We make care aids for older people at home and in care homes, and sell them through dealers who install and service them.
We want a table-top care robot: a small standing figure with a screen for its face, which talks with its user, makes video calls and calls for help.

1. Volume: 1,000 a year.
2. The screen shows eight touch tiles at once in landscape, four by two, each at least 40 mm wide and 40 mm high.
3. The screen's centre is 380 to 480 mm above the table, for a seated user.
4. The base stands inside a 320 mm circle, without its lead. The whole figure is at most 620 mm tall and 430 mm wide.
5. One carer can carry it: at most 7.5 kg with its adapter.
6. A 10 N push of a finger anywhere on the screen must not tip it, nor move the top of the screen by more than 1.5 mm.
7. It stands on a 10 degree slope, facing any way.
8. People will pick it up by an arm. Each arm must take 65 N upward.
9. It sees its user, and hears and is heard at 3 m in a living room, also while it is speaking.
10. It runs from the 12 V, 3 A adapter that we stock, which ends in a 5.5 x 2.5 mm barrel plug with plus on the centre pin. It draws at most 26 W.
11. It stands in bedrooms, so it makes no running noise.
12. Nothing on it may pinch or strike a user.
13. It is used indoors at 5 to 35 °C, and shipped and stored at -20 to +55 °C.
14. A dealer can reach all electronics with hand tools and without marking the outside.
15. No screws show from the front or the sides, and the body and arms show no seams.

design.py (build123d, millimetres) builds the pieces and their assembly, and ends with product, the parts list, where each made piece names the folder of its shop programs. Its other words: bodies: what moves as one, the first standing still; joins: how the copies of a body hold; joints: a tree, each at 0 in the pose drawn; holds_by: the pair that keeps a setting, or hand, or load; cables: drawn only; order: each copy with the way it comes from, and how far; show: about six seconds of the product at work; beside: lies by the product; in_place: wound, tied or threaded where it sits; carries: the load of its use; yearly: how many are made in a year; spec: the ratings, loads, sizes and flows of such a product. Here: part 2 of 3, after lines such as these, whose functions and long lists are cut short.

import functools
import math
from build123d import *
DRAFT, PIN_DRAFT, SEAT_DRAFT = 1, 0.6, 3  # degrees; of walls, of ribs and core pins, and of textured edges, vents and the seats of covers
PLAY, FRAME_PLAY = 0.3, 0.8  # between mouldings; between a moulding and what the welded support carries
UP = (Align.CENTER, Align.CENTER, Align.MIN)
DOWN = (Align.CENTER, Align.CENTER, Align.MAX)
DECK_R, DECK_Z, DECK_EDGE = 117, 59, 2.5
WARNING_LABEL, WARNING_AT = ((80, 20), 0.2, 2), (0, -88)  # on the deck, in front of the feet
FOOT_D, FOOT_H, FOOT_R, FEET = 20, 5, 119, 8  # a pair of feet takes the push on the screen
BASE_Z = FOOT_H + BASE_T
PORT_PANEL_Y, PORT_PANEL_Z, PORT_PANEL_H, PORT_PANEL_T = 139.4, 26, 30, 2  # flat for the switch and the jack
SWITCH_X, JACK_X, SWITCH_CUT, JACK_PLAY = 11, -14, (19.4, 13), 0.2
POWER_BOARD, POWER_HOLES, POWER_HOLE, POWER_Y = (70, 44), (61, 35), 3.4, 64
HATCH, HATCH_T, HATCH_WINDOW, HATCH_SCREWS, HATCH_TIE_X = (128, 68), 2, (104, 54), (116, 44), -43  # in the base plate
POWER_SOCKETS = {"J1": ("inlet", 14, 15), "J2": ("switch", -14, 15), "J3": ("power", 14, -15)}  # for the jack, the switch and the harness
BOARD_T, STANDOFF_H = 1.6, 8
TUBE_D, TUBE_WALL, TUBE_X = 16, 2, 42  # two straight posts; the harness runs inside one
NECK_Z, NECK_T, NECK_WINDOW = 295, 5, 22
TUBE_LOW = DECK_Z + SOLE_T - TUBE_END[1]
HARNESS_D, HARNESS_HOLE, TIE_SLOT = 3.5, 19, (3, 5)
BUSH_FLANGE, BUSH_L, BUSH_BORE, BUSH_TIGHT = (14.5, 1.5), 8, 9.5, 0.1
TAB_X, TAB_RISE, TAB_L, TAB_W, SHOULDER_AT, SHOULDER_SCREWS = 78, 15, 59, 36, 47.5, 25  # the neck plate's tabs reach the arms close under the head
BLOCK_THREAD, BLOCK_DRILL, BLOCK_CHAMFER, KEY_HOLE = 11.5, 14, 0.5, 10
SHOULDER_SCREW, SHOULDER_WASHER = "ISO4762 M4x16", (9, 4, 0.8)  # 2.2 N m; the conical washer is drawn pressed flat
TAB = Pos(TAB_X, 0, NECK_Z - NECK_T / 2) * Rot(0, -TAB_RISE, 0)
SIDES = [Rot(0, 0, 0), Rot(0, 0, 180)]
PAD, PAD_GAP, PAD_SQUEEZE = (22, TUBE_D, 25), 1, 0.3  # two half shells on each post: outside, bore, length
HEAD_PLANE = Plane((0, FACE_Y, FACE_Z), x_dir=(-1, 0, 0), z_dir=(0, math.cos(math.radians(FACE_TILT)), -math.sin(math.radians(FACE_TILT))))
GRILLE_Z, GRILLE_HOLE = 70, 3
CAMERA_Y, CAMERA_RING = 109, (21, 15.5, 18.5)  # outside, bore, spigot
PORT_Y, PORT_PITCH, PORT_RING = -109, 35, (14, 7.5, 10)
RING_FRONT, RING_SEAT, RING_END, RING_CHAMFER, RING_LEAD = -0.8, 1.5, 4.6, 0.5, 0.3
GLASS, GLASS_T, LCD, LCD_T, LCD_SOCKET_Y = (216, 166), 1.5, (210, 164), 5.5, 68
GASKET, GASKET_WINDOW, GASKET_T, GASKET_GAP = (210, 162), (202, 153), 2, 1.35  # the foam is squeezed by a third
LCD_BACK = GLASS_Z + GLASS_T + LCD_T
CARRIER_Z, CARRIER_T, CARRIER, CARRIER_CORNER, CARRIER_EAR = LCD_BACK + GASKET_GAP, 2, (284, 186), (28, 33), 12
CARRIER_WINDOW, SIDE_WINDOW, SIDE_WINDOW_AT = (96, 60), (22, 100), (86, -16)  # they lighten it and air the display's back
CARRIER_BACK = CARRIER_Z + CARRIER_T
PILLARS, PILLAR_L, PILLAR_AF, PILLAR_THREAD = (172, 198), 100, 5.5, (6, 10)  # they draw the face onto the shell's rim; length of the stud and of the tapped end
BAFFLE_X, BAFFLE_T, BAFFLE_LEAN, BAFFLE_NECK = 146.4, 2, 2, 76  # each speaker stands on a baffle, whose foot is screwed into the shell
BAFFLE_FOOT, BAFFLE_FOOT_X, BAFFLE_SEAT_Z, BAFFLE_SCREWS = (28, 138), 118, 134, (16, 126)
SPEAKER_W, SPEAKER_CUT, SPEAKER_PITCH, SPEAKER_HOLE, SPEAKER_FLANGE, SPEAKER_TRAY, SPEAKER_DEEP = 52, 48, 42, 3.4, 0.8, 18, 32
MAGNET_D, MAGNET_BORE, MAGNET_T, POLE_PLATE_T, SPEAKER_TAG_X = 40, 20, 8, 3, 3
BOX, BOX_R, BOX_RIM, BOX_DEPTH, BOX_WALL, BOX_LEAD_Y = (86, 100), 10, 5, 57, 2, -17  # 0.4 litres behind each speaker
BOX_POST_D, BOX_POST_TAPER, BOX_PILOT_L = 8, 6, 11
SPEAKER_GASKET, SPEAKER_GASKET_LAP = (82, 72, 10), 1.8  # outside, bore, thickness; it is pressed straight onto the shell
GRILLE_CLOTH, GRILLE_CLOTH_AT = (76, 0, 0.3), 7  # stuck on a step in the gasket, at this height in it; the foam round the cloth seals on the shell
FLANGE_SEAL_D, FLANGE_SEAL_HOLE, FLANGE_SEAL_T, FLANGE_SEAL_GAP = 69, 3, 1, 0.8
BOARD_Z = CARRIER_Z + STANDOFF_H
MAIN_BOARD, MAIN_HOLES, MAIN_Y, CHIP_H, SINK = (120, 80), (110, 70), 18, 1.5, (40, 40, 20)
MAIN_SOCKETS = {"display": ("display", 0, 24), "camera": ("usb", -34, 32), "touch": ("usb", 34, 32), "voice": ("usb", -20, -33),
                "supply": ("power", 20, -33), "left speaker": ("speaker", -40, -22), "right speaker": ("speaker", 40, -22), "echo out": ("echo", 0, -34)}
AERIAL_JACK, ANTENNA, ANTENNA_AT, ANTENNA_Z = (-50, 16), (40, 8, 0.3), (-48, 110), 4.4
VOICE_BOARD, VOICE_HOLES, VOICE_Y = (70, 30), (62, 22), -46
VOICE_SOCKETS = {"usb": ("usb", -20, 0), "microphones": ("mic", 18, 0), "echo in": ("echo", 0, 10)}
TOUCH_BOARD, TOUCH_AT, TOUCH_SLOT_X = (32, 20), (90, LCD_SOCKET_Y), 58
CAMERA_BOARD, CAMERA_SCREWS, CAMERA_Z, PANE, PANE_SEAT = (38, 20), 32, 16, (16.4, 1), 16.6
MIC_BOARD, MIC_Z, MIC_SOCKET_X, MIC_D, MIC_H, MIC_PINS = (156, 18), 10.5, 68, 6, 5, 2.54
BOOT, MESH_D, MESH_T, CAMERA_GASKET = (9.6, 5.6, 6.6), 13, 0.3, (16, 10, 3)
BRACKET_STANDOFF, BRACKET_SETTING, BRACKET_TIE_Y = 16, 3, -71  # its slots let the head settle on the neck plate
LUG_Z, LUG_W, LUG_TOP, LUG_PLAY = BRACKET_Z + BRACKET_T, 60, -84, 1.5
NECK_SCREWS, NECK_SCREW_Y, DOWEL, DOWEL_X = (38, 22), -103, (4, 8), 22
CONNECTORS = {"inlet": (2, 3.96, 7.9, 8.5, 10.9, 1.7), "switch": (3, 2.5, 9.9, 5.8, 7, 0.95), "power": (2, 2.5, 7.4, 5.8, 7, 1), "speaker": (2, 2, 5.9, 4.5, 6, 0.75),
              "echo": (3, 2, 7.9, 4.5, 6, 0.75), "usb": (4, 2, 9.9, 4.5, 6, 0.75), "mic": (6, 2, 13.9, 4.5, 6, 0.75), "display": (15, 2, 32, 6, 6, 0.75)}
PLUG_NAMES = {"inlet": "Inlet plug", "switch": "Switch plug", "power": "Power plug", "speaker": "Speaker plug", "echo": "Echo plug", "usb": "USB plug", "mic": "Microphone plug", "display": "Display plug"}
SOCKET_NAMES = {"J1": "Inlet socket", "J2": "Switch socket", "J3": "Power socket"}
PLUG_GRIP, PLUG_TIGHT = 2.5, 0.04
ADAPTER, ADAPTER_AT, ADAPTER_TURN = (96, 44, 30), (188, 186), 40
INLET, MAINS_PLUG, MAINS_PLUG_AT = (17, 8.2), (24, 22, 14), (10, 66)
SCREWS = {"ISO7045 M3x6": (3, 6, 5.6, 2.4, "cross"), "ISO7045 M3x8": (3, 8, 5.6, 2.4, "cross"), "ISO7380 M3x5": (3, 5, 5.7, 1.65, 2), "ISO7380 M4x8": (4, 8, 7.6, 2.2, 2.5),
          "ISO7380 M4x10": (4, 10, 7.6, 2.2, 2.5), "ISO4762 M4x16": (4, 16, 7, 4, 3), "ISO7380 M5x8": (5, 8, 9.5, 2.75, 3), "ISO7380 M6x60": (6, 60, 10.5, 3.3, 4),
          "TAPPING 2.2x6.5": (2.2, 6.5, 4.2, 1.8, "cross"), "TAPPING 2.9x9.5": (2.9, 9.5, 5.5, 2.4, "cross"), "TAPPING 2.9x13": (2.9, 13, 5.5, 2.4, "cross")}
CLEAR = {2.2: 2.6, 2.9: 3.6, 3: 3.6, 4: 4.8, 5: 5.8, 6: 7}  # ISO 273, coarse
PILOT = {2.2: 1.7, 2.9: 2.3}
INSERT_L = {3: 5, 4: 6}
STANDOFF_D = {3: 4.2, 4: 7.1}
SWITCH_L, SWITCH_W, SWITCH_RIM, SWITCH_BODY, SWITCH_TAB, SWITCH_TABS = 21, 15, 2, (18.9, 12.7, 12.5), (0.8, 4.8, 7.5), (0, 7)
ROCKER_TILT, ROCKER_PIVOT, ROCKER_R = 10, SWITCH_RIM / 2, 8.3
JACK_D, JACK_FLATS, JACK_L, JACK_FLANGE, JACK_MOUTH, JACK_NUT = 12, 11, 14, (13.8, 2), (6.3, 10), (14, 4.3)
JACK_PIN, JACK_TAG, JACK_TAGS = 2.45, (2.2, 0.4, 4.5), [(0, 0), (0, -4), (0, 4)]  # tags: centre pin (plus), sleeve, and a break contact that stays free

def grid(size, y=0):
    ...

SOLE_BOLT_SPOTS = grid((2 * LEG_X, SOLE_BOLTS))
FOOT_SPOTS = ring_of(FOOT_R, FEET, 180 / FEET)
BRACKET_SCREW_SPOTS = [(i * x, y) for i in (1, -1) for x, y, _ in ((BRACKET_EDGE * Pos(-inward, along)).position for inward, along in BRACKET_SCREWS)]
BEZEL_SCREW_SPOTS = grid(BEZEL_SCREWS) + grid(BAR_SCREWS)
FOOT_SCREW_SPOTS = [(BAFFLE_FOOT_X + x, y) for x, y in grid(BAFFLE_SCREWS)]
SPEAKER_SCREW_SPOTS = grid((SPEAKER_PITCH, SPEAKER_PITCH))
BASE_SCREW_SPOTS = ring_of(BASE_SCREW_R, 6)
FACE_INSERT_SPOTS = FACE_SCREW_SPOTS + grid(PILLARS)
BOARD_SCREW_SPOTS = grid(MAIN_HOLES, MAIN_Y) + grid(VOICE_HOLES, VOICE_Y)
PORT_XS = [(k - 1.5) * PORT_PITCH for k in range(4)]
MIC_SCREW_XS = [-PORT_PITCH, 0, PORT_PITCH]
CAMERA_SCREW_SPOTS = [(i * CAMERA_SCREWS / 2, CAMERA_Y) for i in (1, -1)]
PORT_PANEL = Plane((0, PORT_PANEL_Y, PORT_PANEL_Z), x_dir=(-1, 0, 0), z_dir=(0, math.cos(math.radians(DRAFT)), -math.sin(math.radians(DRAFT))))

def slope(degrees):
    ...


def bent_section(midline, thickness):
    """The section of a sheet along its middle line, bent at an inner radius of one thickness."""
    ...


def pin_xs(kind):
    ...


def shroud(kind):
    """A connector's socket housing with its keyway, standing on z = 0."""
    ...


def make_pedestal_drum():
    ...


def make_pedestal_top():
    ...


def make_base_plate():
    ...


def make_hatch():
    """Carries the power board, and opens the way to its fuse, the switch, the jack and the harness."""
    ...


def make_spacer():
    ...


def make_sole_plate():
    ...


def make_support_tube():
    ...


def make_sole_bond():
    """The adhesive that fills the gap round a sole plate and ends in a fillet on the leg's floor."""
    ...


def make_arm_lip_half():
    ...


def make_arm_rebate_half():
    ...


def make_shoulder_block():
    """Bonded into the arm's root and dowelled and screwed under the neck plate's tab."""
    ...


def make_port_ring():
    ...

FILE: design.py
def make_carrier():
    """Clamps the display and carries the boards."""
    x, y = CARRIER[0] / 2, CARRIER[1] / 2
    corner = [(x, y - CARRIER_CORNER[1]), (x - CARRIER_CORNER[0], y)]
    right = [(u, -v) for u, v in reversed(corner)] + corner
    with BuildPart() as carrier:
        with BuildSketch() as plan:
            Polygon(*right, *[(-u, -v) for u, v in right], align=None)
            with GridLocations(PILLARS[0], 0, 2, 1):  # ears for the pillars
                Rectangle(CARRIER_EAR, PILLARS[1] + CARRIER_EAR)
            fillet(plan.vertices(), 4)
            for d, spots in ((CLEAR[3], FACE_INSERT_SPOTS), (CLEAR[2.9], BEZEL_SCREW_SPOTS), (STANDOFF_D[3], BOARD_SCREW_SPOTS), (STANDOFF_D[4], BRACKET_SCREW_SPOTS)):
                with Locations(spots):
                    Circle(d / 2, mode=Mode.SUBTRACT)
            with Locations((0, LCD_SOCKET_Y)):
                RectangleRounded(40, 12, 2, mode=Mode.SUBTRACT)
            with Locations((TOUCH_SLOT_X, LCD_SOCKET_Y)):
                RectangleRounded(10, 16, 2, mode=Mode.SUBTRACT)
            with Locations((0, MAIN_Y)):
                RectangleRounded(*CARRIER_WINDOW, 8, mode=Mode.SUBTRACT)
            with Locations([(i * SIDE_WINDOW_AT[0], SIDE_WINDOW_AT[1]) for i in (1, -1)]):
                RectangleRounded(*SIDE_WINDOW, 8, mode=Mode.SUBTRACT)
        extrude(amount=CARRIER_T)
    return carrier.part


# The outer face of one baffle at the speaker's centre, in the head's frame; the other is this one turned round.
BAFFLE = Pos(BAFFLE_X, 0, GRILLE_Z) * Rot(0, 90 - BAFFLE_LEAN, 0)


def make_baffle():
    """Carries a speaker and its box, and holds the gasket against the grille."""
    centre, foot_z = (BAFFLE * Pos(0, 0, -BAFFLE_T / 2)).position, BAFFLE_SEAT_Z - BAFFLE_T / 2
    knee = (centre.X - (foot_z - centre.Z) * slope(BAFFLE_LEAN), foot_z)
    with BuildPart() as baffle:
        with BuildSketch(Plane.XZ):
            add(bent_section([(centre.X, centre.Z), knee, (BAFFLE_FOOT_X, foot_z)], BAFFLE_T))
        extrude(amount=BAFFLE_NECK / 2, both=True)
        with BuildSketch(Plane(BAFFLE)):
            RectangleRounded(*box_outline(BOX_RIM))
        extrude(amount=-BAFFLE_T)
        with BuildSketch(Plane.XY.offset(BAFFLE_SEAT_Z)):
            with Locations((BAFFLE_FOOT_X, 0)):
                RectangleRounded(*BAFFLE_FOOT, 5)
        extrude(amount=-BAFFLE_T)
        across = [e for e in baffle.edges().filter_by(GeomType.LINE) if abs(e.length - BAFFLE_T) < 0.01 and abs(abs(e.center().Y) - BAFFLE_NECK / 2) < 0.01]
        inside = ShapeList(across).group_by(Axis.X)
        fillet([*inside[0], *inside[-1]], 1.5)
        with Locations([(x, y, BAFFLE_SEAT_Z) for x, y in FOOT_SCREW_SPOTS]):
            Hole(CLEAR[3] / 2, BAFFLE_T)
        with Locations(BAFFLE):
            Hole(SPEAKER_CUT / 2, BAFFLE_T)
            with Locations(SPEAKER_SCREW_SPOTS):
                Hole(CLEAR[2.9] / 2, BAFFLE_T)
    return baffle.part


def box_outline(more):
    """The speaker box's mouth, grown all round."""
    return BOX[0] + 2 * more, BOX[1] + 2 * more, BOX_R + more


def box_post(less):
    """The hollow part of a post in the speaker box, shrunk all round."""
    knee, r = BOX_PILOT_L + BOX_WALL, BOX_POST_D / 2 - less
    return Solid.make_cone(r, r + (BOX_DEPTH - knee) * slope(BOX_POST_TAPER), BOX_DEPTH - knee, Plane.XY.offset(knee))


def make_speaker_box():
    """Its four posts bear on the baffle and take the speaker's screws; its rim squeezes a gasket."""
    knee = BOX_PILOT_L + BOX_WALL
    with BuildPart() as box:
        mouth = Plane.XY.offset(GASKET_GAP)
        with BuildSketch(mouth):
            RectangleRounded(*box_outline(BOX_RIM))
        extrude(amount=BOX_WALL)
        with BuildSketch(mouth):
            RectangleRounded(*box_outline(BOX_WALL))
        extrude(amount=BOX_DEPTH - GASKET_GAP, taper=DRAFT)
        fillet(box.edges().group_by(Axis.Z)[-1], 2 * BOX_WALL)
        with BuildPart(mode=Mode.SUBTRACT) as room:
            with BuildSketch(mouth):
                RectangleRounded(*box_outline(0))
            extrude(amount=BOX_DEPTH - GASKET_GAP - BOX_WALL, taper=DRAFT)
            fillet(room.edges().group_by(Axis.Z)[-1], BOX_WALL)
        with Locations(SPEAKER_SCREW_SPOTS):
            Cone(BOX_POST_D / 2 - knee * slope(DRAFT), BOX_POST_D / 2, knee, align=UP)
            add(box_post(0))
            Cone(PILOT[2.9] / 2, PILOT[2.9] / 2 - BOX_PILOT_L * slope(PIN_DRAFT), BOX_PILOT_L, align=UP, mode=Mode.SUBTRACT)
            add(box_post(1.6), mode=Mode.SUBTRACT)
        with Locations((SPEAKER_TAG_X, BOX_LEAD_Y), (-SPEAKER_TAG_X, BOX_LEAD_Y)):  # a dab of silicone, not drawn, seals each lead in its hole
            Hole(0.8)
    return box.part


def make_box_gasket():
    with BuildPart() as gasket:
        with BuildSketch():
            RectangleRounded(*box_outline(BOX_RIM))
            RectangleRounded(*box_outline(0), mode=Mode.SUBTRACT)
        extrude(amount=GASKET_T)
    return gasket.part


def make_flange_seal():
    with BuildPart() as seal:
        add(sleeve(FLANGE_SEAL_D, SPEAKER_CUT, FLANGE_SEAL_T))
        with Locations(SPEAKER_SCREW_SPOTS):
            Hole(FLANGE_SEAL_HOLE / 2)
    return seal.part


def make_mic_board():
    with BuildPart() as board:
        with BuildSketch():
            RectangleRounded(*MIC_BOARD, 2)
            with Locations([(x, 0) for x in MIC_SCREW_XS]):
                Circle(CLEAR[2.2] / 2, mode=Mode.SUBTRACT)
            with Locations([(x + i * MIC_PINS / 2, 0) for x in PORT_XS for i in (1, -1)]):
                Circle(0.4, mode=Mode.SUBTRACT)
            with Locations([(MIC_SOCKET_X + pin, 0) for pin in pin_xs("mic")]):
                Circle(CONNECTORS["mic"][5] / 2, mode=Mode.SUBTRACT)
        extrude(amount=BOARD_T)
    return board.part


def make_display_gasket():
    with BuildPart() as gasket:
        with BuildSketch():
            RectangleRounded(*GASKET, 2)
            with Locations((0, 1)):
                RectangleRounded(*GASKET_WINDOW, 1, mode=Mode.SUBTRACT)
        extrude(amount=GASKET_T)
    return gasket.part


def sleeve(outside, bore, height):
    with BuildPart() as part:
        with BuildSketch():
            Circle(outside / 2)
            if bore:
                Circle(bore / 2, mode=Mode.SUBTRACT)
        extrude(amount=height)
    return part.part


def make_speaker_gasket():
    """Two foam rings, laminated; the upper one is narrower and leaves a step for the cloth."""
    with BuildPart() as gasket:
        add(sleeve(*SPEAKER_GASKET))
        with Locations((0, 0, GRILLE_CLOTH_AT)):
            Cylinder(GRILLE_CLOTH[0] / 2 + PLAY, SPEAKER_GASKET[2], align=UP, mode=Mode.SUBTRACT)
    return gasket.part


def make_grille_cloth():
    """Hides the speaker's screws behind the grille."""
    return sleeve(*GRILLE_CLOTH)


def make_camera_gasket():
    return sleeve(*CAMERA_GASKET)


def make_mic_boot():
    return sleeve(*BOOT)


def make_mic_mesh():
    return sleeve(MESH_D, 0, MESH_T)


# ---------------------------------------------------------------- bought parts

def screw(name):
    d, length, head, high, recess = SCREWS[name]
    with BuildPart() as part:
        Cylinder(head / 2, high, align=UP)
        fillet(part.edges().group_by(Axis.Z)[-1], high * (0.1 if "4762" in name else 0.7))
        Cylinder(d / 2, length, align=DOWN)
        chamfer(part.edges().group_by(Axis.Z)[0], d / 8)
        with BuildSketch(Plane.XY.offset(high)):
            if recess == "cross":
                Rectangle(0.9 * d, 0.2 * d)
                Rectangle(0.2 * d, 0.9 * d)
            else:
                RegularPolygon(recess / 2, 6, major_radius=False)
        extrude(amount=-0.6 * high, mode=Mode.SUBTRACT)
    return part.part


def make_insert(d):
    with BuildPart() as insert:
        Cylinder((d + 1) / 2, INSERT_L[d], align=DOWN)
        Hole(d / 2)
    return insert.part


def make_foot():
    with BuildPart() as foot:
        Cone(0.42 * FOOT_D, FOOT_D / 2, FOOT_H, align=DOWN)
    return foot.part


def make_tube_bush():
    """It is slit, so it slips over the harness once the plug has passed, and springs into the post's bore."""
    r = TUBE_D / 2 - TUBE_WALL + BUSH_TIGHT / 2
    with BuildPart() as bush:
        Cylinder(BUSH_FLANGE[0] / 2, BUSH_FLANGE[1], align=UP)
        Cylinder(r, BUSH_L, align=DOWN)
        chamfer(bush.edges().group_by(Axis.Z)[0], 0.5)
        Hole(BUSH_BORE / 2)
        with Locations((r, 0)):
            Box(r, 1, 3 * BUSH_L, mode=Mode.SUBTRACT)
    return bush.part


def make_post_pad():
    with BuildPart() as pad:
        add(sleeve(*PAD))
        split(bisect_by=Plane.ZX.offset(PAD_GAP / 2))
    return pad.part


def make_dowel():
    with BuildPart() as dowel:
        Cylinder(DOWEL[0] / 2, DOWEL[1], align=UP)
        chamfer(dowel.edges().filter_by(GeomType.CIRCLE), 0.4)
    return dowel.part


def make_pillar():
    stud, tapped = PILLAR_THREAD
    with BuildPart() as pillar:
        with BuildSketch():
            RegularPolygon(PILLAR_AF / 2, 6, major_radius=False)
        extrude(amount=PILLAR_L)
        Cylinder(3 / 2, stud, align=DOWN)  # M3
        chamfer(pillar.edges().group_by(Axis.Z)[0], 0.4)
        with Locations((0, 0, PILLAR_L)):
            Hole(3 / 2, tapped)
    return pillar.part


def make_cable_tie():
    """Holds the harness, which runs along y, down on a 2 mm sheet."""
    r = HARNESS_D / 2
    with BuildPart() as tie:
        with BuildSketch(Plane.XZ):
            for more, mode in ((1, Mode.ADD), (0, Mode.SUBTRACT)):
                with Locations((0, r)):
                    Circle(r + more, mode=mode)
                    Rectangle(2 * (r + more), r + HATCH_T + more, align=(Align.CENTER, Align.MAX), mode=mode)
        extrude(amount=1.25, both=True)
        with Locations((r + 2.5, 0, 0.5)):
            Box(4, 4.5, 3.5, align=UP)
    return tie.part


def make_jack():
    """Takes a 5.5 x 2.5 barrel plug."""
    (flange_d, flange_h), (mouth_d, deep) = JACK_FLANGE, JACK_MOUTH
    with BuildPart() as jack:
        Cylinder(JACK_D / 2, JACK_L, align=DOWN)  # M12 x 1
        Box(JACK_D, JACK_FLATS, JACK_L, align=DOWN, mode=Mode.INTERSECT)
        Cylinder(flange_d / 2, flange_h, align=UP)
        chamfer(jack.edges().group_by(Axis.Z)[-1], 0.5)
        with Locations((0, 0, flange_h)):
            Hole(mouth_d / 2, deep)
    return jack.part


def make_jack_contacts():
    deep = JACK_MOUTH[1]
    with BuildPart() as contacts:
        with Locations((0, 0, JACK_FLANGE[1] - deep)):
            Cylinder(JACK_PIN / 2, deep - 1, align=UP)
        fillet(contacts.edges().group_by(Axis.Z)[-1], 0.3 * JACK_PIN)
        with Locations([(x, y, -JACK_L) for x, y in JACK_TAGS]):
            Box(*JACK_TAG, align=DOWN)
        with Locations([Location((x, y, -JACK_L - 0.65 * JACK_TAG[2]), (90, 0, 0)) for x, y in JACK_TAGS]):
            Cylinder(0.6, 2, mode=Mode.SUBTRACT)
    return contacts.part


def make_jack_nut():
    with BuildPart() as nut:
        with BuildSketch(Plane.XY.offset(-PORT_PANEL_T)):
            RegularPolygon(JACK_NUT[0] / 2, 6, major_radius=False, rotation=30)
            Circle(JACK_D / 2 + 0.02, mode=Mode.SUBTRACT)
        extrude(amount=-JACK_NUT[1])
    return nut.part


def make_dc_plug():
    """Behind the mouth of its 2.5 bore, a spring contact grips the jack's pin."""
    barrel = 9.5
    with BuildPart() as plug:
        Cylinder(2.75, barrel, align=DOWN)
        Cylinder((JACK_PIN - PLUG_TIGHT) / 2, barrel, align=DOWN, mode=Mode.SUBTRACT)
        with Locations((0, 0, -barrel)):
            Cylinder(2.5 / 2, 2, align=UP, mode=Mode.SUBTRACT)
        Cylinder(5, 20, align=UP)
        with Locations((0, 0, 20)):
            Cone(4, 2.6, 10, align=UP)
    return plug.part


def make_switch_housing():
    length, width, depth = SWITCH_BODY
    with BuildPart() as housing:
        Box(SWITCH_L, SWITCH_W, SWITCH_RIM, align=UP)
        fillet(housing.edges().filter_by(Axis.Z), 1)
        chamfer(housing.faces().sort_by(Axis.Z)[-1].edges(), 0.5)
        Box(*SWITCH_BODY, align=DOWN)
        with BuildSketch(Plane.XZ):  # snap wedges
            Polygon((9.4, -0.8), (10.15, -2.9), (9.4, -0.65 * depth), align=None)
            mirror(about=Plane.YZ)
        extrude(amount=2.86, both=True)
        with Locations((0, 0, -4.6)):
            Box(length - 2, width - 1.4, depth, align=UP, mode=Mode.SUBTRACT)
        with Locations(Location((0, 0, ROCKER_PIVOT), (90, 0, 0))):
            Cylinder(0.65, width - 0.5, mode=Mode.SUBTRACT)
        with Locations([(x, 0, -depth) for x in SWITCH_TABS]):
            Box(*SWITCH_TAB, align=DOWN)
        with Locations([Location((x, 0, -depth - 0.6 * SWITCH_TAB[2]), (0, 90, 0)) for x in SWITCH_TABS]):
            Cylinder(SWITCH_TAB[1] / 7, 2, mode=Mode.SUBTRACT)
    return housing.part


def make_switch_rocker():
    """Drawn off, its O end pressed."""
    r, top = ROCKER_R, ROCKER_PIVOT + 0.3
    with BuildPart() as level:
        with BuildSketch(Plane.XZ):
            Circle(r)
            Polygon((0, top), (r, top + r * slope(ROCKER_TILT)), (r, -2), (-r, -2), (-r, top + r * slope(ROCKER_TILT)), align=None, mode=Mode.INTERSECT)
        extrude(amount=5.5, both=True)
        Cylinder(0.6, 12.1, rotation=(90, 0, 0))
        with BuildSketch(Plane(Location((0.55 * r, 0, top + 0.55 * r * slope(ROCKER_TILT)), (0, -ROCKER_TILT, 0)))):
            Rectangle(r * 0.4, 0.6)
        extrude(amount=-0.2, mode=Mode.SUBTRACT)
        with BuildSketch(Plane(Location((-0.55 * r, 0, top + 0.55 * r * slope(ROCKER_TILT)), (0, ROCKER_TILT, 0)))):
            Circle(r * 0.2)
            Circle(r * 0.2 - 0.5, mode=Mode.SUBTRACT)
        extrude(amount=-0.2, mode=Mode.SUBTRACT)
    with BuildPart() as rocker:
        with Locations(Location((0, 0, ROCKER_PIVOT), (0, -ROCKER_TILT, 0))):
            add(level.part)
    return rocker.part


def make_adapter():
    with BuildPart() as adapter:
        Box(*ADAPTER, align=UP)
        fillet(adapter.edges(), 3)
        with Locations(Plane((-ADAPTER[0] / 2, 0, ADAPTER[2] / 2), z_dir=(-1, 0, 0))):
            Cone(4.5, 2.8, 12, align=UP)
        with BuildSketch(Plane.YZ.offset(ADAPTER[0] / 2)):  # IEC 60320 C8 inlet
            with Locations((0, ADAPTER[2] / 2)):
                SlotOverall(*INLET)
        extrude(amount=-15, mode=Mode.SUBTRACT)
    return adapter.part


def make_mains_connector():
    """IEC 60320 C7."""
    with BuildPart() as connector:
        with BuildSketch():
            SlotOverall(INLET[0], INLET[1] + PLUG_TIGHT)
        extrude(amount=-14)
        with BuildSketch():
            SlotOverall(INLET[0] + 4, INLET[1] + 4)
        extrude(amount=18)
        with Locations((0, 0, 18)):
            Cone(4, 2.6, 10, align=UP)
    return connector.part


def make_mains_plug():
    """GB 1002, two flat blades at 12.7; it lies on its side."""
    length, _, height = MAINS_PLUG
    with BuildPart() as plug:
        Box(*MAINS_PLUG, align=UP)
        fillet(plug.edges(), 2)
        with Locations([(-length / 2 - 8, i * 12.7 / 2, height / 2) for i in (1, -1)]):
            Box(16, 1.5, 6.4)
        with Locations(Plane((length / 2, 0, height / 2), z_dir=(1, 0, 0))):
            Cone(4, 2.6, 10, align=UP)
    return plug.part


def make_socket(kind):
    with BuildPart() as socket:
        add(shroud(kind))
        with Locations([(x, 0) for x in pin_xs(kind)]):
            Box(0.5, 0.5, 3, align=DOWN)
    return socket.part


def make_plug(kind):
    """Drawn seated, in its socket's frame."""
    _, _, length, width, height, _ = CONNECTORS[kind]
    with BuildPart() as plug:
        with Locations((0, 0, 2)):
            Box(length - 1.6, width - 1.6 + PLUG_TIGHT, height - 2, align=UP)
            with Locations((0, -width / 4)):
                Box(1.6, width / 2, height - 2, align=UP)
        with Locations((0, 0, height)):
            Box(length, width, PLUG_GRIP, align=UP)
    return plug.part


def module(size, holes, hole_d, chips, sockets):
    """A bought board with its chips (x, y, length, width, height) and sockets."""
    with BuildPart() as board:
        with BuildSketch():
            RectangleRounded(*size, 2)
            if holes:
                with Locations(holes):
                    Circle(hole_d / 2, mode=Mode.SUBTRACT)
        extrude(amount=BOARD_T)
        for x, y, *chip in chips:
            with Locations((x, y, BOARD_T)):
                Box(*chip, align=UP)
        for kind, x, y in sockets:
            with Locations((x, y, BOARD_T)):
                add(shroud(kind))
    return board.part


def make_main_board():
    chips = [(0, 0, 19, 19, CHIP_H), (-27, 8, 9, 13, 1.2), (-27, -8, 9, 13, 1.2), (28, 8, 11.5, 13, 1), (30, -10, 7, 7, 1), (39, -10, 6, 6, 4), (0, -26, 10, 6, 1.2),
             (-47, 4, 12, 12, 1.8), (*AERIAL_JACK, 3, 3, 1.3), (50, 20, 14, 13, 5.7), (50, 2, 14, 13, 2)]
    return module(MAIN_BOARD, grid(MAIN_HOLES), 3.2, chips, MAIN_SOCKETS.values())


def make_voice_board():
    return module(VOICE_BOARD, grid(VOICE_HOLES), 3.2, [(-2, 0, 12, 12, 1.2), (14, 9, 5, 5, 1), (14, -9, 5, 5, 1)], VOICE_SOCKETS.values())


def make_touch_board():
    return module(TOUCH_BOARD, [], 0, [(0, 0, 8, 8, 1), (-12, 0, 4, 12, 2)], [("usb", 10, 0)])


def make_camera():
    with BuildPart() as camera:
        add(module(CAMERA_BOARD, [(x, 0) for x, _ in CAMERA_SCREW_SPOTS], CLEAR[2.2], [], [("usb", 0, 0)]))
        Box(16, 16, 4, align=DOWN)
        Cylinder(7, CAMERA_Z - RING_END, align=DOWN)
        with Locations((0, 0, RING_END - CAMERA_Z)):
            Cone(4, 2, 1.5, align=UP, mode=Mode.SUBTRACT)
    return camera.part


def make_heat_sink():
    with BuildPart() as sink:
        Box(*SINK, align=UP)
        with Locations((0, 0, 2.5)):
            with GridLocations(4.3, 0, 9, 1):
                Box(3, SINK[1], SINK[2], align=UP, mode=Mode.SUBTRACT)
    return sink.part


def slab(size, thickness, corner):
    with BuildPart() as part:
        with BuildSketch():
            RectangleRounded(*size, corner)
        extrude(amount=thickness)
    return part.part


def make_lcd():
    with BuildPart() as lcd:
        add(slab(LCD, LCD_T, 1))
        with Locations((0, LCD_SOCKET_Y, LCD_T)):
            add(shroud("display"))
    return lcd.part


def make_microphone():
    with BuildPart() as capsule:
        Cylinder(MIC_D / 2, MIC_H, align=DOWN)
        fillet(capsule.edges().group_by(Axis.Z)[0], 0.25)
        with Locations((MIC_PINS / 2, 0), (-MIC_PINS / 2, 0)):
            Cylinder(0.2, 2, align=UP)
    return capsule.part


def make_speaker_frame():
    rim, floor, sheet = SPEAKER_CUT / 2 - 1.5, SPEAKER_CUT / 2 - 2, SPEAKER_FLANGE
    with BuildPart() as frame:
        with BuildSketch(Plane.XZ):
            Polygon((0, -SPEAKER_TRAY), (floor, -SPEAKER_TRAY), (rim + 0.9, 0), (rim + 0.9, sheet), (rim, sheet), (floor - 0.9, sheet - SPEAKER_TRAY), (0, sheet - SPEAKER_TRAY), align=None)
        revolve(axis=Axis.Z)
        with Locations((0, 0, -0.48 * SPEAKER_TRAY)):  # windows behind the cone
            with PolarLocations((rim + floor) / 2, 4):
                Box(12, 0.42 * SPEAKER_CUT, SPEAKER_TRAY / 2, mode=Mode.SUBTRACT)
        with BuildSketch():
            with BuildSketch(mode=Mode.PRIVATE) as rounds:
                Circle(SPEAKER_W / 2)
                with Locations(SPEAKER_SCREW_SPOTS):
                    Circle(SPEAKER_HOLE)
            make_hull(rounds.sketch.edges())
            Circle(rim, mode=Mode.SUBTRACT)
            with Locations(SPEAKER_SCREW_SPOTS):
                Circle(SPEAKER_HOLE / 2, mode=Mode.SUBTRACT)
        extrude(amount=sheet)
        with Locations((0, 0, -SPEAKER_TRAY)):
            Cylinder(MAGNET_BORE / 2 - 2, SPEAKER_DEEP - SPEAKER_TRAY, align=DOWN)
            with Locations((0, 0, 0), (0, 0, -POLE_PLATE_T - MAGNET_T)):
                Cylinder(MAGNET_D / 2 - 1, POLE_PLATE_T, align=DOWN)
    return frame.part

def make_speaker_magnet():
    with BuildPart() as magnet:
        with Locations((0, 0, -SPEAKER_TRAY - POLE_PLATE_T)):
            Cylinder(MAGNET_D / 2, MAGNET_T, align=DOWN)
            Hole(MAGNET_BORE / 2)
        chamfer(magnet.edges().filter_by(GeomType.CIRCLE), 0.5)
    return magnet.part


def make_speaker_cone():
    rim, coil, low, roll = SPEAKER_CUT / 2 - 1.5, MAGNET_BORE / 2 - 1.4, 2.5 - SPEAKER_TRAY, 0.08 * SPEAKER_W
    faces = (SPEAKER_FLANGE, SPEAKER_FLANGE + 0.4)
    with BuildPart() as cone:
        with BuildSketch(Plane.XZ):
            with BuildLine():
                for z in faces:
                    Line((rim + 1.5, z), (rim - 0.5, z))
                    ThreePointArc((rim - 0.5, z), (rim - 0.5 - roll / 2, z + 0.35 * roll), (rim - 0.5 - roll, z))
                    Line((rim - 0.5 - roll, z), (coil, low + z))
                    ThreePointArc((coil, low + z), (coil / 2, low + z + 0.26 * coil), (0, low + z + 0.35 * coil))
                Line(*[(rim + 1.5, z) for z in faces])
                Line(*[(0, low + z + 0.35 * coil) for z in faces])
            make_face()
        revolve(axis=Axis.Z)
        with BuildSketch(Plane.XY.offset(SPEAKER_FLANGE)):  # the card ring that holds its edge
            Circle(SPEAKER_W / 2 - 0.5)
            Circle(rim + 0.5, mode=Mode.SUBTRACT)
        extrude(amount=1.2)
    return cone.part


def make_speaker_terminals():
    inner = MAGNET_D / 2 - 0.9
    with BuildPart() as terminals:
        with Locations((0, -inner, -SPEAKER_TRAY)):
            Box(10, 2.8, 1, align=(Align.CENTER, Align.MAX, Align.MAX))
            with Locations((-SPEAKER_TAG_X, 0, -1), (SPEAKER_TAG_X, 0, -1)):
                Box(2.4, SPEAKER_CUT / 2 - 0.8 - inner, 0.5, align=(Align.CENTER, Align.MAX, Align.MAX))
    return terminals.part


# ---------------------------------------------------------------- where things stand

OVER = Rot(180, 0, 0)
SWITCH_AT, JACK_AT = PORT_PANEL.location * Pos(SWITCH_X, 0), PORT_PANEL.location * Pos(JACK_X, 0)
ADAPTER_PLACE = Pos(*ADAPTER_AT) * Rot(0, 0, ADAPTER_TURN)
INLET_AT = ADAPTER_PLACE * Plane((ADAPTER[0] / 2, 0, ADAPTER[2] / 2), x_dir=(0, 1, 0), z_dir=(1, 0, 0)).location
MAINS_PLUG_PLACE = ADAPTER_PLACE * Pos(*MAINS_PLUG_AT)
HATCH_AT = Pos(0, POWER_Y, FOOT_H - HATCH_T)
POWER_AT = HATCH_AT * Pos(0, 0, STANDOFF_H)


def in_head(x=0, y=0, z=0):
    return HEAD_PLANE.location * Pos(x, y, z)


BAFFLES_AT = [in_head() * side * BAFFLE for side in SIDES]
SPEAKERS_AT = [baffle * Pos(0, 0, FLANGE_SEAL_GAP) for baffle in BAFFLES_AT]
BOXES_AT = [baffle * Pos(0, 0, -BAFFLE_T) * Rot(0, 180, 0) for baffle in BAFFLES_AT]
TIES_AT = [HATCH_AT * Pos(HATCH_TIE_X, 0, HATCH_T), in_head(0, BRACKET_TIE_Y, LUG_Z) * Rot(0, 0, 90)]
# Every plug: its kind, and the frame of its socket.
PLUGS = {**{name: (kind, POWER_AT * Pos(x, y, BOARD_T)) for name, (kind, x, y) in POWER_SOCKETS.items()},
         **{name: (kind, in_head(x, MAIN_Y + y, BOARD_Z + BOARD_T)) for name, (kind, x, y) in MAIN_SOCKETS.items()},
         **{name: (kind, in_head(x, VOICE_Y + y, BOARD_Z + BOARD_T)) for name, (kind, x, y) in VOICE_SOCKETS.items()},
         "lcd": ("display", in_head(0, LCD_SOCKET_Y, LCD_BACK)),
         "camera module": ("usb", in_head(0, CAMERA_Y, CAMERA_Z + BOARD_T)),
         "touch board": ("usb", in_head(TOUCH_AT[0] + 10, TOUCH_AT[1], CARRIER_BACK + BOARD_T)),
         "mic board": ("mic", in_head(MIC_SOCKET_X, PORT_Y, MIC_Z + BOARD_T))}


def plugs_of(kind):
    return [place for sort, place in PLUGS.values() if sort == kind]


def plug_copy(name):
    kind = PLUGS[name][0]
    return f"{PLUG_NAMES[kind]}-{[n for n in PLUGS if PLUGS[n][0] == kind].index(name) + 1}"


def via(place, spot, way):
    """A point of a cable and its direction, given in a part's frame."""
    plane = Plane(place)
    return ["robot", list(plane.from_local_coords(spot)), list((plane.from_local_coords(way) - plane.origin).normalized())]


def at_plug(name, way, pin=0):
    kind, place = PLUGS[name]
    return via(place, (pin, 0, CONNECTORS[kind][4] + PLUG_GRIP), (0, 0, way))


def cable(d, finish, *through):
    return {"d": d, "finish": finish, "through": list(through)}


def jumper(d, finish, start, end, top, pin=0):
    """An arch from one plug in the head to another, whose crown lies at the depth top."""
    a, b = (HEAD_PLANE.to_local_coords(PLUGS[name][1].position) for name in (start, end))
    return cable(d, finish, at_plug(start, 1, pin), via(in_head(), ((a.X + b.X) / 2 + pin, (a.Y + b.Y) / 2, top), (b.X - a.X, b.Y - a.Y, 0)), at_plug(end, -1, pin))


def through_tie(place, way):
    return [via(place, (0, way * y, HARNESS_D / 2), (0, way, 0)) for y in (-3, 3)]


def inlet_lead(colour, terminal, socket, pin):
    """From the rear panel to the power board, with a loop that lets the hatch swing down."""
    x = (terminal[1][0] + (PLUGS[socket][1] * Pos(pin, 0)).position.X) / 2
    return cable(1.6, colour, terminal, via(WORLD, (x, 101, 38), ABOVE), via(WORLD, (x, 91, 49), (0, -1, 0)), at_plug(socket, -1, pin))


def speaker_lead(name, speaker, tag):
    floor, tag_y = -BOX_DEPTH - BAFFLE_T - FLANGE_SEAL_GAP, -MAGNET_D / 2 - 2
    return cable(1.3, "red plastic" if tag > 0 else "black plastic", at_plug(name, 1, pin_xs("speaker")[tag > 0]), via(speaker, (tag + 8, BOX_LEAD_Y, floor - 24), (-0.7, 0, 1)),
                 *[via(speaker, (tag, BOX_LEAD_Y, floor + z), ABOVE) for z in (-2, BOX_WALL + 2)], via(speaker, (tag, tag_y, -SPEAKER_DEEP), ABOVE), via(speaker, (tag, tag_y, -SPEAKER_TRAY - 1.5), ABOVE))


def copies(name, count, first=1):
    return [f"{name}-{k}" for k in range(first, first + count)]


def put(names, way=None, travel=40):
    names = [names] if isinstance(names, str) else names
    return {"put": names, **({"from": list(way), "travel": travel} if way is not None else {})}


def made(folder, material, finish, **more):
    return {"folder": folder, "material": material, "finish": finish, **more}


def bought(name, material, finish, grams, **more):
    return {"bought": name, "material": material, "finish": finish, "grams": grams, **more}


WORLD, ABOVE, BELOW = Location(), (0, 0, 1), (0, 0, -1)
BEHIND, AHEAD, CROWN, OUTSIDE = HEAD_PLANE.z_dir, -HEAD_PLANE.z_dir, HEAD_PLANE.y_dir, PORT_PANEL.z_dir
BAFFLE_OUT, TABS = [Plane(place).z_dir for place in SPEAKERS_AT], [Plane(side * TAB) for side in SIDES]
SWITCH = "rectangular rocker switch 21 x 15, cut-out 19.2 x 13, 1-pole, 10 A"
JACK = "DC barrel socket, panel 5.5 x 2.5, M12, 24 V 5 A"
SPEAKER = "full-range loudspeaker 52 x 52 x 32, 4 ohm, 5 W"
SEMS = f"socket cap screw {SHOULDER_SCREW}, 8.8, with captive conical spring washer DIN 6908 and pre-applied thread lock DIN 267-27"
DISPLAY = "9.7 inch LCD 1024 x 768 with LED backlight 4 W and bonded touch glass"
LAST_PLUGS = ["supply", "microphones", "left speaker", "right speaker"]  # their leads pass behind the head bracket, so they are plugged through the rear opening
HEAD_PLUGS = [name for name in PLUGS if name not in (*POWER_SOCKETS, *LAST_PLUGS)]
FACE_INSERTS, BAFFLE_INSERTS, COVER_INSERTS = copies("Insert M3", 10), copies("Insert M3", 8, 11), copies("Insert M3", 4, 19)
PLUG_HOSTS = {**{name: f"{socket}-1" for name, socket in SOCKET_NAMES.items()}, **dict.fromkeys(MAIN_SOCKETS, "Main board-1"), **dict.fromkeys(VOICE_SOCKETS, "Voice board-1"),
              "lcd": "Display-1", "camera module": "Camera-1", "touch board": "Touch controller-1", "mic board": "Microphone socket-1"}

product = {
    "name": "Desktop elderly-care robot with a screen head",
    "yearly": 1000,
    "pieces": {
        "Pedestal drum": made("pedestal_drum", "ABS", "white paint"),
        "Pedestal top": made("pedestal_top", "ABS", "#1c4a94 paint"),
        "Base plate": made("base_plate", "mild steel S235", "zinc steel"),
        "Hatch": made("hatch", "mild steel S235", "zinc steel"),
        "Spacer": made("spacer", "mild steel S235", "zinc steel"),
        "Power board": made("power_board", "FR4", "green"),
        "Sole plate": made("sole_plate", "mild steel S235", "white paint"),
        "Support tube": made("support_tube", "mild steel S235", "white paint"),
        "Neck plate": made("neck_plate", "mild steel S235", "white paint"),
        "Torso front": made("torso_front", "ABS", "white paint"),
        "Torso back": made("torso_back", "ABS", "white paint"),
        "Arm lip half": made("arm_lip_half", "ABS", "white paint"),
        "Arm rebate half": made("arm_rebate_half", "ABS", "white paint"),
        "Shoulder block": made("shoulder_block", "aluminium 6061-T6", "aluminium", threads=[
            {"male": False, "d": 4, "pitch": 0.7, "from": [0, i * SHOULDER_SCREWS / 2, 0], "to": [BLOCK_THREAD, i * SHOULDER_SCREWS / 2, 0]} for i in (1, -1)]),
        "Head shell": made("head_shell", "ABS", "white paint"),
        "Head bracket": made("head_bracket", "mild steel S235", "zinc steel"),
        "Rear cover": made("rear_cover", "ABS", "white paint"),
        "Face panel": made("face_panel", "ABS", "#060607 paint"),
        "Bezel": made("bezel", "ABS", "#222428 plastic"),
        "Camera ring": made("camera_ring", "aluminium 6061-T6", "aluminium"),
        "Port ring": made("port_ring", "aluminium 6061-T6", "aluminium"),
        "Carrier": made("carrier", "aluminium 5052-H32", "aluminium"),
        "Baffle": made("baffle", "aluminium 5052-H32", "aluminium"),
        "Speaker box": made("speaker_box", "ABS", "black plastic"),
        "Microphone board": made("mic_board", "FR4", "green"),
        "Display gasket": made("display_gasket", "foam", "black foam"),
        "Camera gasket": made("camera_gasket", "foam", "black foam"),
        "Speaker gasket": made("speaker_gasket", "foam", "black foam"),
        "Grille cloth": made("grille_cloth", "fabric", "black fabric"),
        "Box gasket": made("box_gasket", "foam", "black foam"),
        "Flange seal": made("flange_seal", "rubber EPDM", "black rubber"),
        "Microphone boot": made("mic_boot", "silicone", "black rubber"),
        "Microphone mesh": made("mic_mesh", "fabric", "black fabric"),
        "Display": bought(DISPLAY, "glass", "#1552d6 plastic", 260),
        "Touch glass": bought(DISPLAY, "glass", "clear", 135),
        "Touch controller": bought("capacitive touch controller board, USB 5 V 0.3 W", "FR4", "green", 4),
        "Main board": bought("Android main board 12 V 8 W, 4 GB, 32 GB, Wi-Fi, LVDS, USB, 2 x 5 W amplifier with loop-back output", "FR4", "green", 85),
        "Heat sink": bought("aluminium heat sink 40 x 40 x 20 with thermal tape", "aluminium", "aluminium", 34),
        "Voice board": bought("four-channel voice processing board with echo reference input, USB 5 V 1 W", "FR4", "blue", 12),
        "Camera": bought("USB camera module 5 megapixel with M12 lens, 5 V 1 W", "FR4", "black plastic", 9),
        "Camera window": bought("glass window 16.4 x 1", "glass", "clear", 0.5),
        "Antenna": bought("self-adhesive flex Wi-Fi antenna 40 x 8", "polyimide", "black plastic", 0.5),
        "Microphone": bought("omnidirectional electret microphone, 6 mm can with pins, 2 V 0.5 mA", "aluminium", "black", 0.4),
        "Speaker frame": bought(SPEAKER, "zinc steel", "zinc steel", 67),
        "Speaker magnet": bought(SPEAKER, "hard ferrite", "black ferrite", 37),
        "Speaker cone": bought(SPEAKER, "paper", "black paper", 1.4, flexible=True),
        "Speaker terminals": bought(SPEAKER, "tinned brass on fibre board", "tin", 0.4),
        "Switch housing": bought(SWITCH, "pa66", "black plastic", 2.8),
        "Switch rocker": bought(SWITCH, "pa66", "black plastic", 0.9),
        "Jack": bought(JACK, "pa6, glass-filled", "black plastic", 2, threads=[{"male": True, "d": JACK_D, "pitch": 1, "from": [0, 0, -JACK_L], "to": [0, 0, 0]}]),
        "Jack contacts": bought(JACK, "brass, nickel-plated", "nickel", 0.55),
        "Jack nut": bought(JACK, "brass, nickel-plated", "nickel", 2.1, threads=[{"male": False, "d": JACK_D, "pitch": 1, "from": [0, 0, -PORT_PANEL_T - JACK_NUT[1]], "to": [0, 0, -PORT_PANEL_T]}]),
        "Adapter": bought("desktop power supply adapter 230 V to 12 V, 3 A, 36 W, class II, with overload and short-circuit cut-off", "PC", "black plastic", 170),
        "Mains connector": bought("moulded IEC 60320 C7 connector, 250 V 2.5 A", "PVC", "black plastic", 8),
        "Mains plug": bought("moulded two-blade mains plug GB 1002, 250 V 6 A", "PVC", "black plastic", 14),
        "DC plug": bought("moulded DC barrel plug 5.5 x 2.5, 5 A", "PVC", "black plastic", 6),
        "Inlet socket": bought("JST VH board socket, 2 poles, 10 A", "pa66", "white plastic", 0.6),
        "Switch socket": bought("JST XH board socket, 3 poles, 3 A", "pa66", "white plastic", 0.4),
        "Power socket": bought("JST XH board socket, 2 poles, 3 A", "pa66", "white plastic", 0.3),
        "Microphone socket": bought("JST PH board socket, 6 poles", "pa66", "white plastic", 0.4),
        "Inlet plug": bought("JST VH plug, 2 poles, 10 A", "pa66", "white plastic", 0.7),
        "Switch plug": bought("JST XH plug, 3 poles, 3 A", "pa66", "white plastic", 0.4),
        "Power plug": bought("JST XH plug, 2 poles, 3 A", "pa66", "white plastic", 0.3),
        "Speaker plug": bought("JST PH plug, 2 poles, 2 A", "pa66", "white plastic", 0.2),
        "Echo plug": bought("JST PH plug, 3 poles", "pa66", "white plastic", 0.2),
        "USB plug": bought("JST PH plug, 4 poles", "pa66", "white plastic", 0.3),
        "Microphone plug": bought("JST PH plug, 6 poles", "pa66", "white plastic", 0.4),
        "Display plug": bought("LVDS plug, 2 x 15 poles", "pa66", "black plastic", 1.2),
        "Tube bush": bought("slit nylon cable bushing for a 12 mm bore", "pa66", "black plastic", 0.5, flexible=True),
        "Post pad": bought("half-round EPDM rubber profile 16 x 22, 40 Shore A, cut 25 long", "rubber EPDM", "black rubber", 2.4),
        "Sole bond": bought("elastic one-part polyurethane adhesive, 40 Shore A, from a cartridge", "polyurethane rubber", "white rubber", 1.5),
        "Pillar": bought("male-female hexagon standoff M3 x 100 + 6, 5.5 across flats, steel", "steel", "zinc steel", 20, threads=[
            {"male": True, "d": 3, "pitch": 0.5, "from": [0, 0, 0], "to": [0, 0, -PILLAR_THREAD[0]]},
            {"male": False, "d": 3, "pitch": 0.5, "from": [0, 0, PILLAR_L], "to": [0, 0, PILLAR_L - PILLAR_THREAD[1]]}]),
        "Dowel": {"bought": "ISO2338 4x8"},
        "Cable tie": bought("cable tie 2.5 x 100, nylon, 80 N", "pa66", "white plastic", 0.3, flexible=True),
        "Foot": {"bought": "FOOT 20x5"},
        "Warning label": bought("printed self-adhesive polyester label 80 x 20, 5 mm letters: do not pull yourself up by this robot", "polyester", "yellow plastic", 0.4),
        "Insert M3": {"bought": "INSERT M3x5"},
        "Insert M4": {"bought": "INSERT M4x6"},
        "Standoff M3": {"bought": "STANDOFF M3x8"},
        "Standoff M4": {"bought": "STANDOFF M4x16"},
        "Base screw": {"bought": "ISO7380 M4x10"},
        "Hatch screw": {"bought": "ISO7380 M3x5"},
        "Sole bolt": {"bought": "ISO7380 M6x60"},
        "Shoulder screw": bought(SEMS, "steel", "zinc steel", 2.5, threads=[{"male": True, "d": 4, "pitch": 0.7, "from": [0, 0, 0], "to": [0, 0, -SCREWS[SHOULDER_SCREW][1]]}]),
        "Shoulder washer": bought(SEMS, "spring steel", "zinc steel", 0.3),
        "Neck screw": {"bought": "ISO7380 M5x8"},
        "Bracket screw": {"bought": "ISO7380 M4x8"},
        "Pillar screw": {"bought": "ISO7045 M3x8"},
        "Baffle screw": {"bought": "ISO7045 M3x6"},
        "Cover screw": {"bought": "ISO7045 M3x8"},
        "Carrier screw": {"bought": "ISO7045 M3x6"},
        "Board screw": {"bought": "ISO7045 M3x6"},
        "Bezel screw": {"bought": "TAPPING 2.9x9.5"},
        "Speaker screw": {"bought": "TAPPING 2.9x13"},
        "Small screw": {"bought": "TAPPING 2.2x6.5"},
    },
    "bodies": {"robot": ["Base plate-1"], "rocker": ["Switch rocker-1"]},
    "joins": [
        *[[name, f"Support tube-{k}", "weld"] for k in (1, 2) for name in (f"Sole plate-{k}", "Neck plate-1")],  # MIG fillets round the posts' shoulders, in a jig
        *[[name, "Neck plate-1", "press"] for name in copies("Dowel", 4)],
        # Solvent cement. The torso and the arms get their paint only after their seams are bonded, filled and sanded
        ["Pedestal top-1", "Pedestal drum-1", "glue"],
        ["Torso front-1", "Torso back-1", "glue"],
        *[[f"Arm lip half-{k}", f"Arm rebate half-{k}", "glue"] for k in (1, 2)],
        # Elastic polyurethane on primed faces. It is gunned into the soles' gaps from below once the seam is shut, and cures on a flat jig with the legs on shims.
        # The pads are stuck to the posts only: the saddles are left dry.
        *[[f"Sole bond-{k}", name, "glue"] for k in (1, 2) for name in (f"Sole plate-{k}", "Torso front-1", "Torso back-1")],
        *[[f"Post pad-{n}", f"Support tube-{k}", "glue"] for k in (1, 2) for n in (k, k + 2)],
        # Gap-filling acrylic adhesive.
        *[[f"Arm {half} half-{k}", f"Shoulder block-{k}", "glue"] for k in (1, 2) for half in ("lip", "rebate")],
        *[[name, "Face panel-1", "glue"] for name in ("Camera ring-1", *copies("Port ring", 4))],
        ["Camera window-1", "Camera ring-1", "glue"],
        # These stick by their own adhesive backing
        *[[name, "Base plate-1", "glue"] for name in copies("Foot", FEET)],
        *[[f"Microphone mesh-{k}", f"Port ring-{k}", "glue"] for k in (1, 2, 3, 4)],
        ["Touch controller-1", "Carrier-1", "glue"],
        *[[f"Speaker gasket-{k}", f"Baffle-{k}", "glue"] for k in (1, 2)],
        *[[f"Grille cloth-{k}", f"Speaker gasket-{k}", "glue"] for k in (1, 2)],
        ["Warning label-1", "Pedestal top-1", "glue"],
        *[[f"Box gasket-{k}", f"Speaker box-{k}", "glue"] for k in (1, 2)],
        ["Display gasket-1", "Bezel-1", "glue"],
        ["Display gasket-2", "Display-1", "glue"],
        ["Antenna-1", "Face panel-1", "glue"],
        ["Heat sink-1", "Main board-1", "glue"],
        # The knurled inserts are melted in, and the standoffs are clinched into reamed holes
        *[[name, "Pedestal drum-1", "press"] for name in copies("Insert M4", 6)],
        *[[name, "Face panel-1", "press"] for name in FACE_INSERTS],
        *[[name, "Head shell-1", "press"] for name in (*BAFFLE_INSERTS, *COVER_INSERTS)],
        *[[name, "Hatch-1", "press"] for name in copies("Standoff M3", 4)],
        *[[name, "Carrier-1", "press"] for name in (*copies("Standoff M3", 8, 5), *copies("Standoff M4", 4))],
        # Plugs are held by their sockets' contacts and friction locks, and come out by hand
        *[[plug_copy(name), host, "press"] for name, host in PLUG_HOSTS.items()],
        ["DC plug-1", "Jack contacts-1", "press"],
        ["Mains connector-1", "Adapter-1", "press"],
        *[[f"Microphone boot-{k}", f"Microphone-{k}", "press"] for k in (1, 2, 3, 4)],  # stretched over the capsule
        ["Switch housing-1", "Pedestal drum-1", "snap"],
        *[[name, "Support tube-1", "press"] for name in copies("Tube bush", 2)],
        ["Cable tie-1", "Hatch-1", "tie"],
        ["Cable tie-2", "Head bracket-1", "tie"],
        *[[f"{name}-1", "Power board-1", "solder"] for name in SOCKET_NAMES.values()],
        *[[name, "Microphone board-1", "solder"] for name in (*copies("Microphone", 4), "Microphone socket-1")],
    ],
    "joints": [{"name": "power", "type": "hinge", "on": "robot", "moves": "rocker", "at": list((SWITCH_AT * Pos(0, 0, ROCKER_PIVOT)).position), "axis": list(PORT_PANEL.y_dir),
                "range": [-2 * ROCKER_TILT, 0], "holds_by": ["Switch rocker-1", "Switch housing-1"]}],  # by the switch's own over-centre spring
    # 12 V, 3 A from the adapter: DC plug, 5 A jack, power board J1, fuse, rocker switch on J2, polarity guard, J3, harness, main board (0.9 to 1.7 A, 2.2 A at full volume).
    # The adapter shuts off on overload or a short; the 2.5 A fuse guards the 3 A plugs if a stronger adapter is plugged in.
    # 5 V, 1 A from the main board's USB sockets: camera, touch controller, voice board. 3.3 V, 2 mA from the voice board: the four microphones.
    # The main board feeds the display and its backlight by the LVDS cable, and each 4 ohm speaker from its amplifier, whose loop-back lead gives the voice board its echo reference.
    # Nothing moves, so there is no stop button.
    "cables": [
        cable(3.5, "black rubber", via(ADAPTER_PLACE, (-ADAPTER[0] / 2 - 12, 0, ADAPTER[2] / 2), (-1, 0, 0)), via(WORLD, (108, 142, 2), (-1, 0.7, 0)),
              via(WORLD, (52, 215, 2), (-1, 0.1, 0)), via(JACK_AT, (0, 0, 32), (0, 0, -1))),
        cable(4, "black rubber", via(INLET_AT, (0, 0, 28), ABOVE), via(ADAPTER_PLACE, (104, 32, 4), (0, 1, -0.1)), via(MAINS_PLUG_PLACE, (MAINS_PLUG[0] / 2 + 10, 0, MAINS_PLUG[2] / 2), (-1, 0, 0))),
        *[inlet_lead(colour, via(JACK_AT, (*tag, -JACK_L - JACK_TAG[2]), BELOW), "J1", x) for tag, x, colour in zip(JACK_TAGS, pin_xs("inlet"), ("red plastic", "black plastic"))],
        *[inlet_lead("red plastic", via(SWITCH_AT, (tab, 0, -20), BELOW), "J2", x) for tab, x in zip(SWITCH_TABS, pin_xs("switch")[::-2])],
        # The harness is dropped through the post of the painted figure, and is tied at both ends.
        cable(HARNESS_D, "black rubber", at_plug("J3", 1), via(WORLD, (-2, 53, 41), (-1, 0.4, 0.1)), via(WORLD, (-28, 68, 43), (-0.8, 1, 0)), via(WORLD, (HATCH_TIE_X, 86, 25), BELOW),
              *through_tie(TIES_AT[0], -1), via(WORLD, (-36, 38, 14), (0.6, -1, 0.3)), via(WORLD, (14, 0, 22), (1, 0, 0)),
              *[via(WORLD, (TUBE_X, 0, z), ABOVE) for z in (DECK_Z - 6, TUBE_LOW + BUSH_L, NECK_Z - BUSH_L, NECK_Z + 12)], via(in_head(), (-40, -84, 68), (0.1, 0.6, -1)),
              *through_tie(TIES_AT[1], -1), via(in_head(), (20, -70, 50), ABOVE), via(in_head(), (20, -42, 74), (0, 1, 0)), at_plug("supply", -1)),
        jumper(2.5, "grey plastic", "lcd", "display", 43),
        jumper(2.5, "black plastic", "camera module", "camera", 55),
        jumper(2.5, "black plastic", "touch board", "touch", 50),
        jumper(2.5, "black plastic", "usb", "voice", 48),
        jumper(2.5, "grey plastic", "echo out", "echo in", 42),
        *[jumper(1, f"{colour} plastic", "mic board", "microphones", 60, pin) for pin, colour in zip(pin_xs("mic"), ("red", "white", "yellow", "green", "blue", "black"))],
        cable(0.3, "orange plastic", via(in_head(), (TOUCH_SLOT_X, LCD_SOCKET_Y, LCD_BACK), ABOVE), via(in_head(), (TOUCH_AT[0] - 14, TOUCH_AT[1], CARRIER_BACK + BOARD_T + 1), (1, 0, 0))),
        cable(1.1, "grey plastic", via(in_head(), (*ANTENNA_AT, ANTENNA_Z + ANTENNA[2]), ABOVE), via(in_head(), (AERIAL_JACK[0], 66, 36), (0, -1, 0)),
              via(in_head(), (AERIAL_JACK[0], MAIN_Y + AERIAL_JACK[1], BOARD_Z + BOARD_T + 1.3), BELOW)),
        *[speaker_lead(name, speaker, tag) for name, speaker in zip(("right speaker", "left speaker"), SPEAKERS_AT) for tag in (SPEAKER_TAG_X, -SPEAKER_TAG_X)],
    ],
    "order": [
        put("Pedestal drum-1"),
        put(copies("Insert M4", 6), BELOW),
        put(["Switch housing-1", "Switch rocker-1"], OUTSIDE),
        put(["Jack-1", "Jack contacts-1"], OUTSIDE),
        put("Jack nut-1", -OUTSIDE),
        put("Base plate-1", BELOW),
        put(copies("Base screw", 6), BELOW),
        put("Pedestal top-1", ABOVE),
        put("Warning label-1", ABOVE),
        put(copies("Spacer", 4), ABOVE, 70),
        *[{"group": f"arm {k}", "steps": [put(f"Arm rebate half-{k}"), put(f"Shoulder block-{k}", (0, way, 0), 60), put(f"Arm lip half-{k}", (0, way, 0), 60)]} for k, way in ((1, -1), (2, 1))],
        {"group": "figure", "steps": [
            put("Neck plate-1"), put(copies("Support tube", 2), BELOW), put(copies("Sole plate", 2), BELOW), put(copies("Dowel", 2), AHEAD),
            *[put(f"Dowel-{k}", tab.z_dir) for k, tab in enumerate(TABS, 3)], put(copies("Post pad", 2), (0, 1, 0)), put(copies("Post pad", 2, 3), (0, -1, 0)),
            put("Torso back-1", (0, 1, 0), 100), put("Torso front-1", (0, -1, 0), 100), {"put": copies("Sole bond", 2), "in_place": "poured"},
            put("Tube bush-1", BELOW, 15), put("Tube bush-2", ABOVE, 15)]},
        put("@figure", ABOVE),
        put(copies("Sole bolt", 4), BELOW, 80),
        {"group": "power board", "steps": [put("Power board-1"), put([f"{name}-1" for name in SOCKET_NAMES.values()], ABOVE)]},
        {"group": "hatch", "steps": [put("Hatch-1"), put(copies("Standoff M3", 4), BELOW), put("@power board", ABOVE), put(copies("Board screw", 4), ABOVE),
                                     put([plug_copy(name) for name in POWER_SOCKETS], ABOVE), {"put": ["Cable tie-1"], "in_place": "tied"}]},
        put("@hatch", BELOW),
        put([*copies("Hatch screw", 4), *copies("Foot", FEET)], BELOW),
        # Each arm goes in along its tab, and is then raised onto the dowel.
        *[step for k, tab in enumerate(TABS, 1) for step in (
            {"put": [f"@arm {k}"], "path": [list(tab.z_dir * -3.5), list(tab.x_dir * 60)]},
            *[put([f"Shoulder screw-{n}", f"Shoulder washer-{n}"], tab.z_dir) for n in (2 * k - 1, 2 * k)])],
        *[{"group": f"speaker {k}", "steps": [
            put(f"Speaker box-{k}"), put(f"Box gasket-{k}", out), put(f"Baffle-{k}", out), put(f"Flange seal-{k}", out),
            put([f"Speaker {part}-{k}" for part in ("frame", "magnet", "cone", "terminals")], out), put(copies("Speaker screw", 4, 4 * k - 3), out), put(f"Speaker gasket-{k}", out), put(f"Grille cloth-{k}", out)]}
          for k, out in enumerate(BAFFLE_OUT, 1)],
        # Each speaker goes in well clear of the wall, and is then pushed outward onto its grille.
        {"group": "head shell", "steps": [
            put("Head shell-1"), put(BAFFLE_INSERTS, AHEAD, 140), put(COVER_INSERTS, BEHIND),
            *[{"put": [f"@speaker {k}"], "path": [list(HEAD_PLANE.x_dir * way), list(AHEAD * 140)]} for k, way in ((1, -15), (2, 15))],
            put(copies("Baffle screw", 8), AHEAD, 140)]},
        {"put": ["@head shell"], "path": [list(CROWN * 15), list(AHEAD * 3), list(CROWN * 55)]},  # its slot passes the dowels
        put("Head bracket-1", AHEAD, 70),
        put(copies("Neck screw", 4), AHEAD, 70),
        {"put": ["Cable tie-2"], "in_place": "tied"},
        {"group": "microphones", "steps": [put("Microphone board-1"), put(copies("Microphone", 4), AHEAD), put("Microphone socket-1", BEHIND), put(copies("Microphone boot", 4), AHEAD)]},
        {"group": "carrier", "steps": [put("Carrier-1"), put([*copies("Standoff M3", 8, 5), *copies("Standoff M4", 4)], AHEAD)]},
        {"group": "face", "steps": [
            put("Face panel-1"), put(FACE_INSERTS, BEHIND), put(["Camera ring-1", *copies("Port ring", 4)], AHEAD),
            put(["Camera window-1", *copies("Microphone mesh", 4), "Antenna-1"], BEHIND), put("Camera gasket-1", BEHIND),
            put("Bezel-1", AHEAD), put("Display gasket-1", BEHIND), put(["Touch glass-1", "Display-1"], BEHIND), put("Display gasket-2", BEHIND),
            put("@carrier", BEHIND), put([*copies("Carrier screw", 6), *copies("Bezel screw", 8)], BEHIND, 120),
            put("Camera-1", BEHIND, 120), put("@microphones", BEHIND, 120), put(copies("Small screw", 5), BEHIND, 120),
            put(["Main board-1", "Voice board-1", "Touch controller-1"], BEHIND, 120), put([*copies("Board screw", 8, 5), "Heat sink-1"], BEHIND, 120),
            put([*map(plug_copy, HEAD_PLUGS), *copies("Pillar", 4)], BEHIND, 120)]},
        put("@face", AHEAD, 140),
        put(copies("Pillar screw", 4), BEHIND, 70),
        put([*copies("Bracket screw", 4), *map(plug_copy, LAST_PLUGS)], BEHIND, 180),
        put("Rear cover-1", BEHIND),
        put(copies("Cover screw", 4), BEHIND),
        put("Adapter-1", ABOVE),
        put("DC plug-1", OUTSIDE),
        put("Mains connector-1", Plane(INLET_AT).z_dir),
        put("Mains plug-1", ABOVE),
    ],
    "beside": ["Adapter-1", "Mains plug-1"],
    "show": [{"move": {"power": -2 * ROCKER_TILT}, "seconds": 1}, {"move": {"power": 0}, "seconds": 1}, {"light": True, "seconds": 4}],
    "carries": [{"on": ["Touch glass-1"], "newtons": 10, "way": [0, 1, 0]}],
    "spec": {"grams": 6700, "volts": 12, "watts": 26, "loads": [{"on": "Shoulder block-1", "newtons": 65, "way": [0, 0, 1]}]},
}

if __name__ == "__main__":
    screws = {name: screw(name) for name in SCREWS}
    spacer, sole, block, lip_half, rebate_half = make_spacer(), make_sole_plate(), make_shoulder_block(), make_arm_lip_half(), make_arm_rebate_half()
    port_ring, box, gasket, speaker_gasket, boot, mesh = make_port_ring(), make_speaker_box(), make_display_gasket(), make_speaker_gasket(), make_mic_boot(), make_mic_mesh()
    insert, standoff = {d: make_insert(d) for d in INSERT_L}, {d: sleeve(STANDOFF_D[d], d, high) for d, high in ((3, STANDOFF_H), (4, BRACKET_STANDOFF))}
    tube, baffle, dowel, pillar = make_support_tube(), make_baffle(), make_dowel(), make_pillar()
    box_gasket, flange_seal, plug = make_box_gasket(), make_flange_seal(), {kind: make_plug(kind) for kind in CONNECTORS}
    sole_bond, post_pad, washer, grille_cloth = make_sole_bond(), make_post_pad(), sleeve(*SHOULDER_WASHER), make_grille_cloth()
    foot, tie, bush, microphone = make_foot(), make_cable_tie(), make_tube_bush(), make_microphone()
    frame, magnet, cone, terminals = make_speaker_frame(), make_speaker_magnet(), make_speaker_cone(), make_speaker_terminals()
    # Foam and rubber are drawn free, sunk into the faces that squeeze them
    assembly = Compound(children=[
        make_pedestal_drum(),  # Pedestal drum-1
        make_pedestal_top(),  # Pedestal top-1
        Pos(*WARNING_AT, DECK_Z) * slab(*WARNING_LABEL),  # Warning label-1
        Pos(0, 0, FOOT_H) * make_base_plate(),  # Base plate-1
        *[Pos(x, y, FOOT_H) * foot for x, y in FOOT_SPOTS],  # Foot
        *[Pos(x, y, BASE_Z) * OVER * insert[4] for x, y in BASE_SCREW_SPOTS],  # Insert M4
        *[Pos(x, y, FOOT_H) * OVER * screws["ISO7380 M4x10"] for x, y in BASE_SCREW_SPOTS],  # Base screw
        *[Pos(x, y, BASE_Z) * spacer for x, y in SOLE_BOLT_SPOTS],  # Spacer
        *[Pos(x, y, FOOT_H) * OVER * screws["ISO7380 M6x60"] for x, y in SOLE_BOLT_SPOTS],  # Sole bolt
        HATCH_AT * make_hatch(),  # Hatch-1
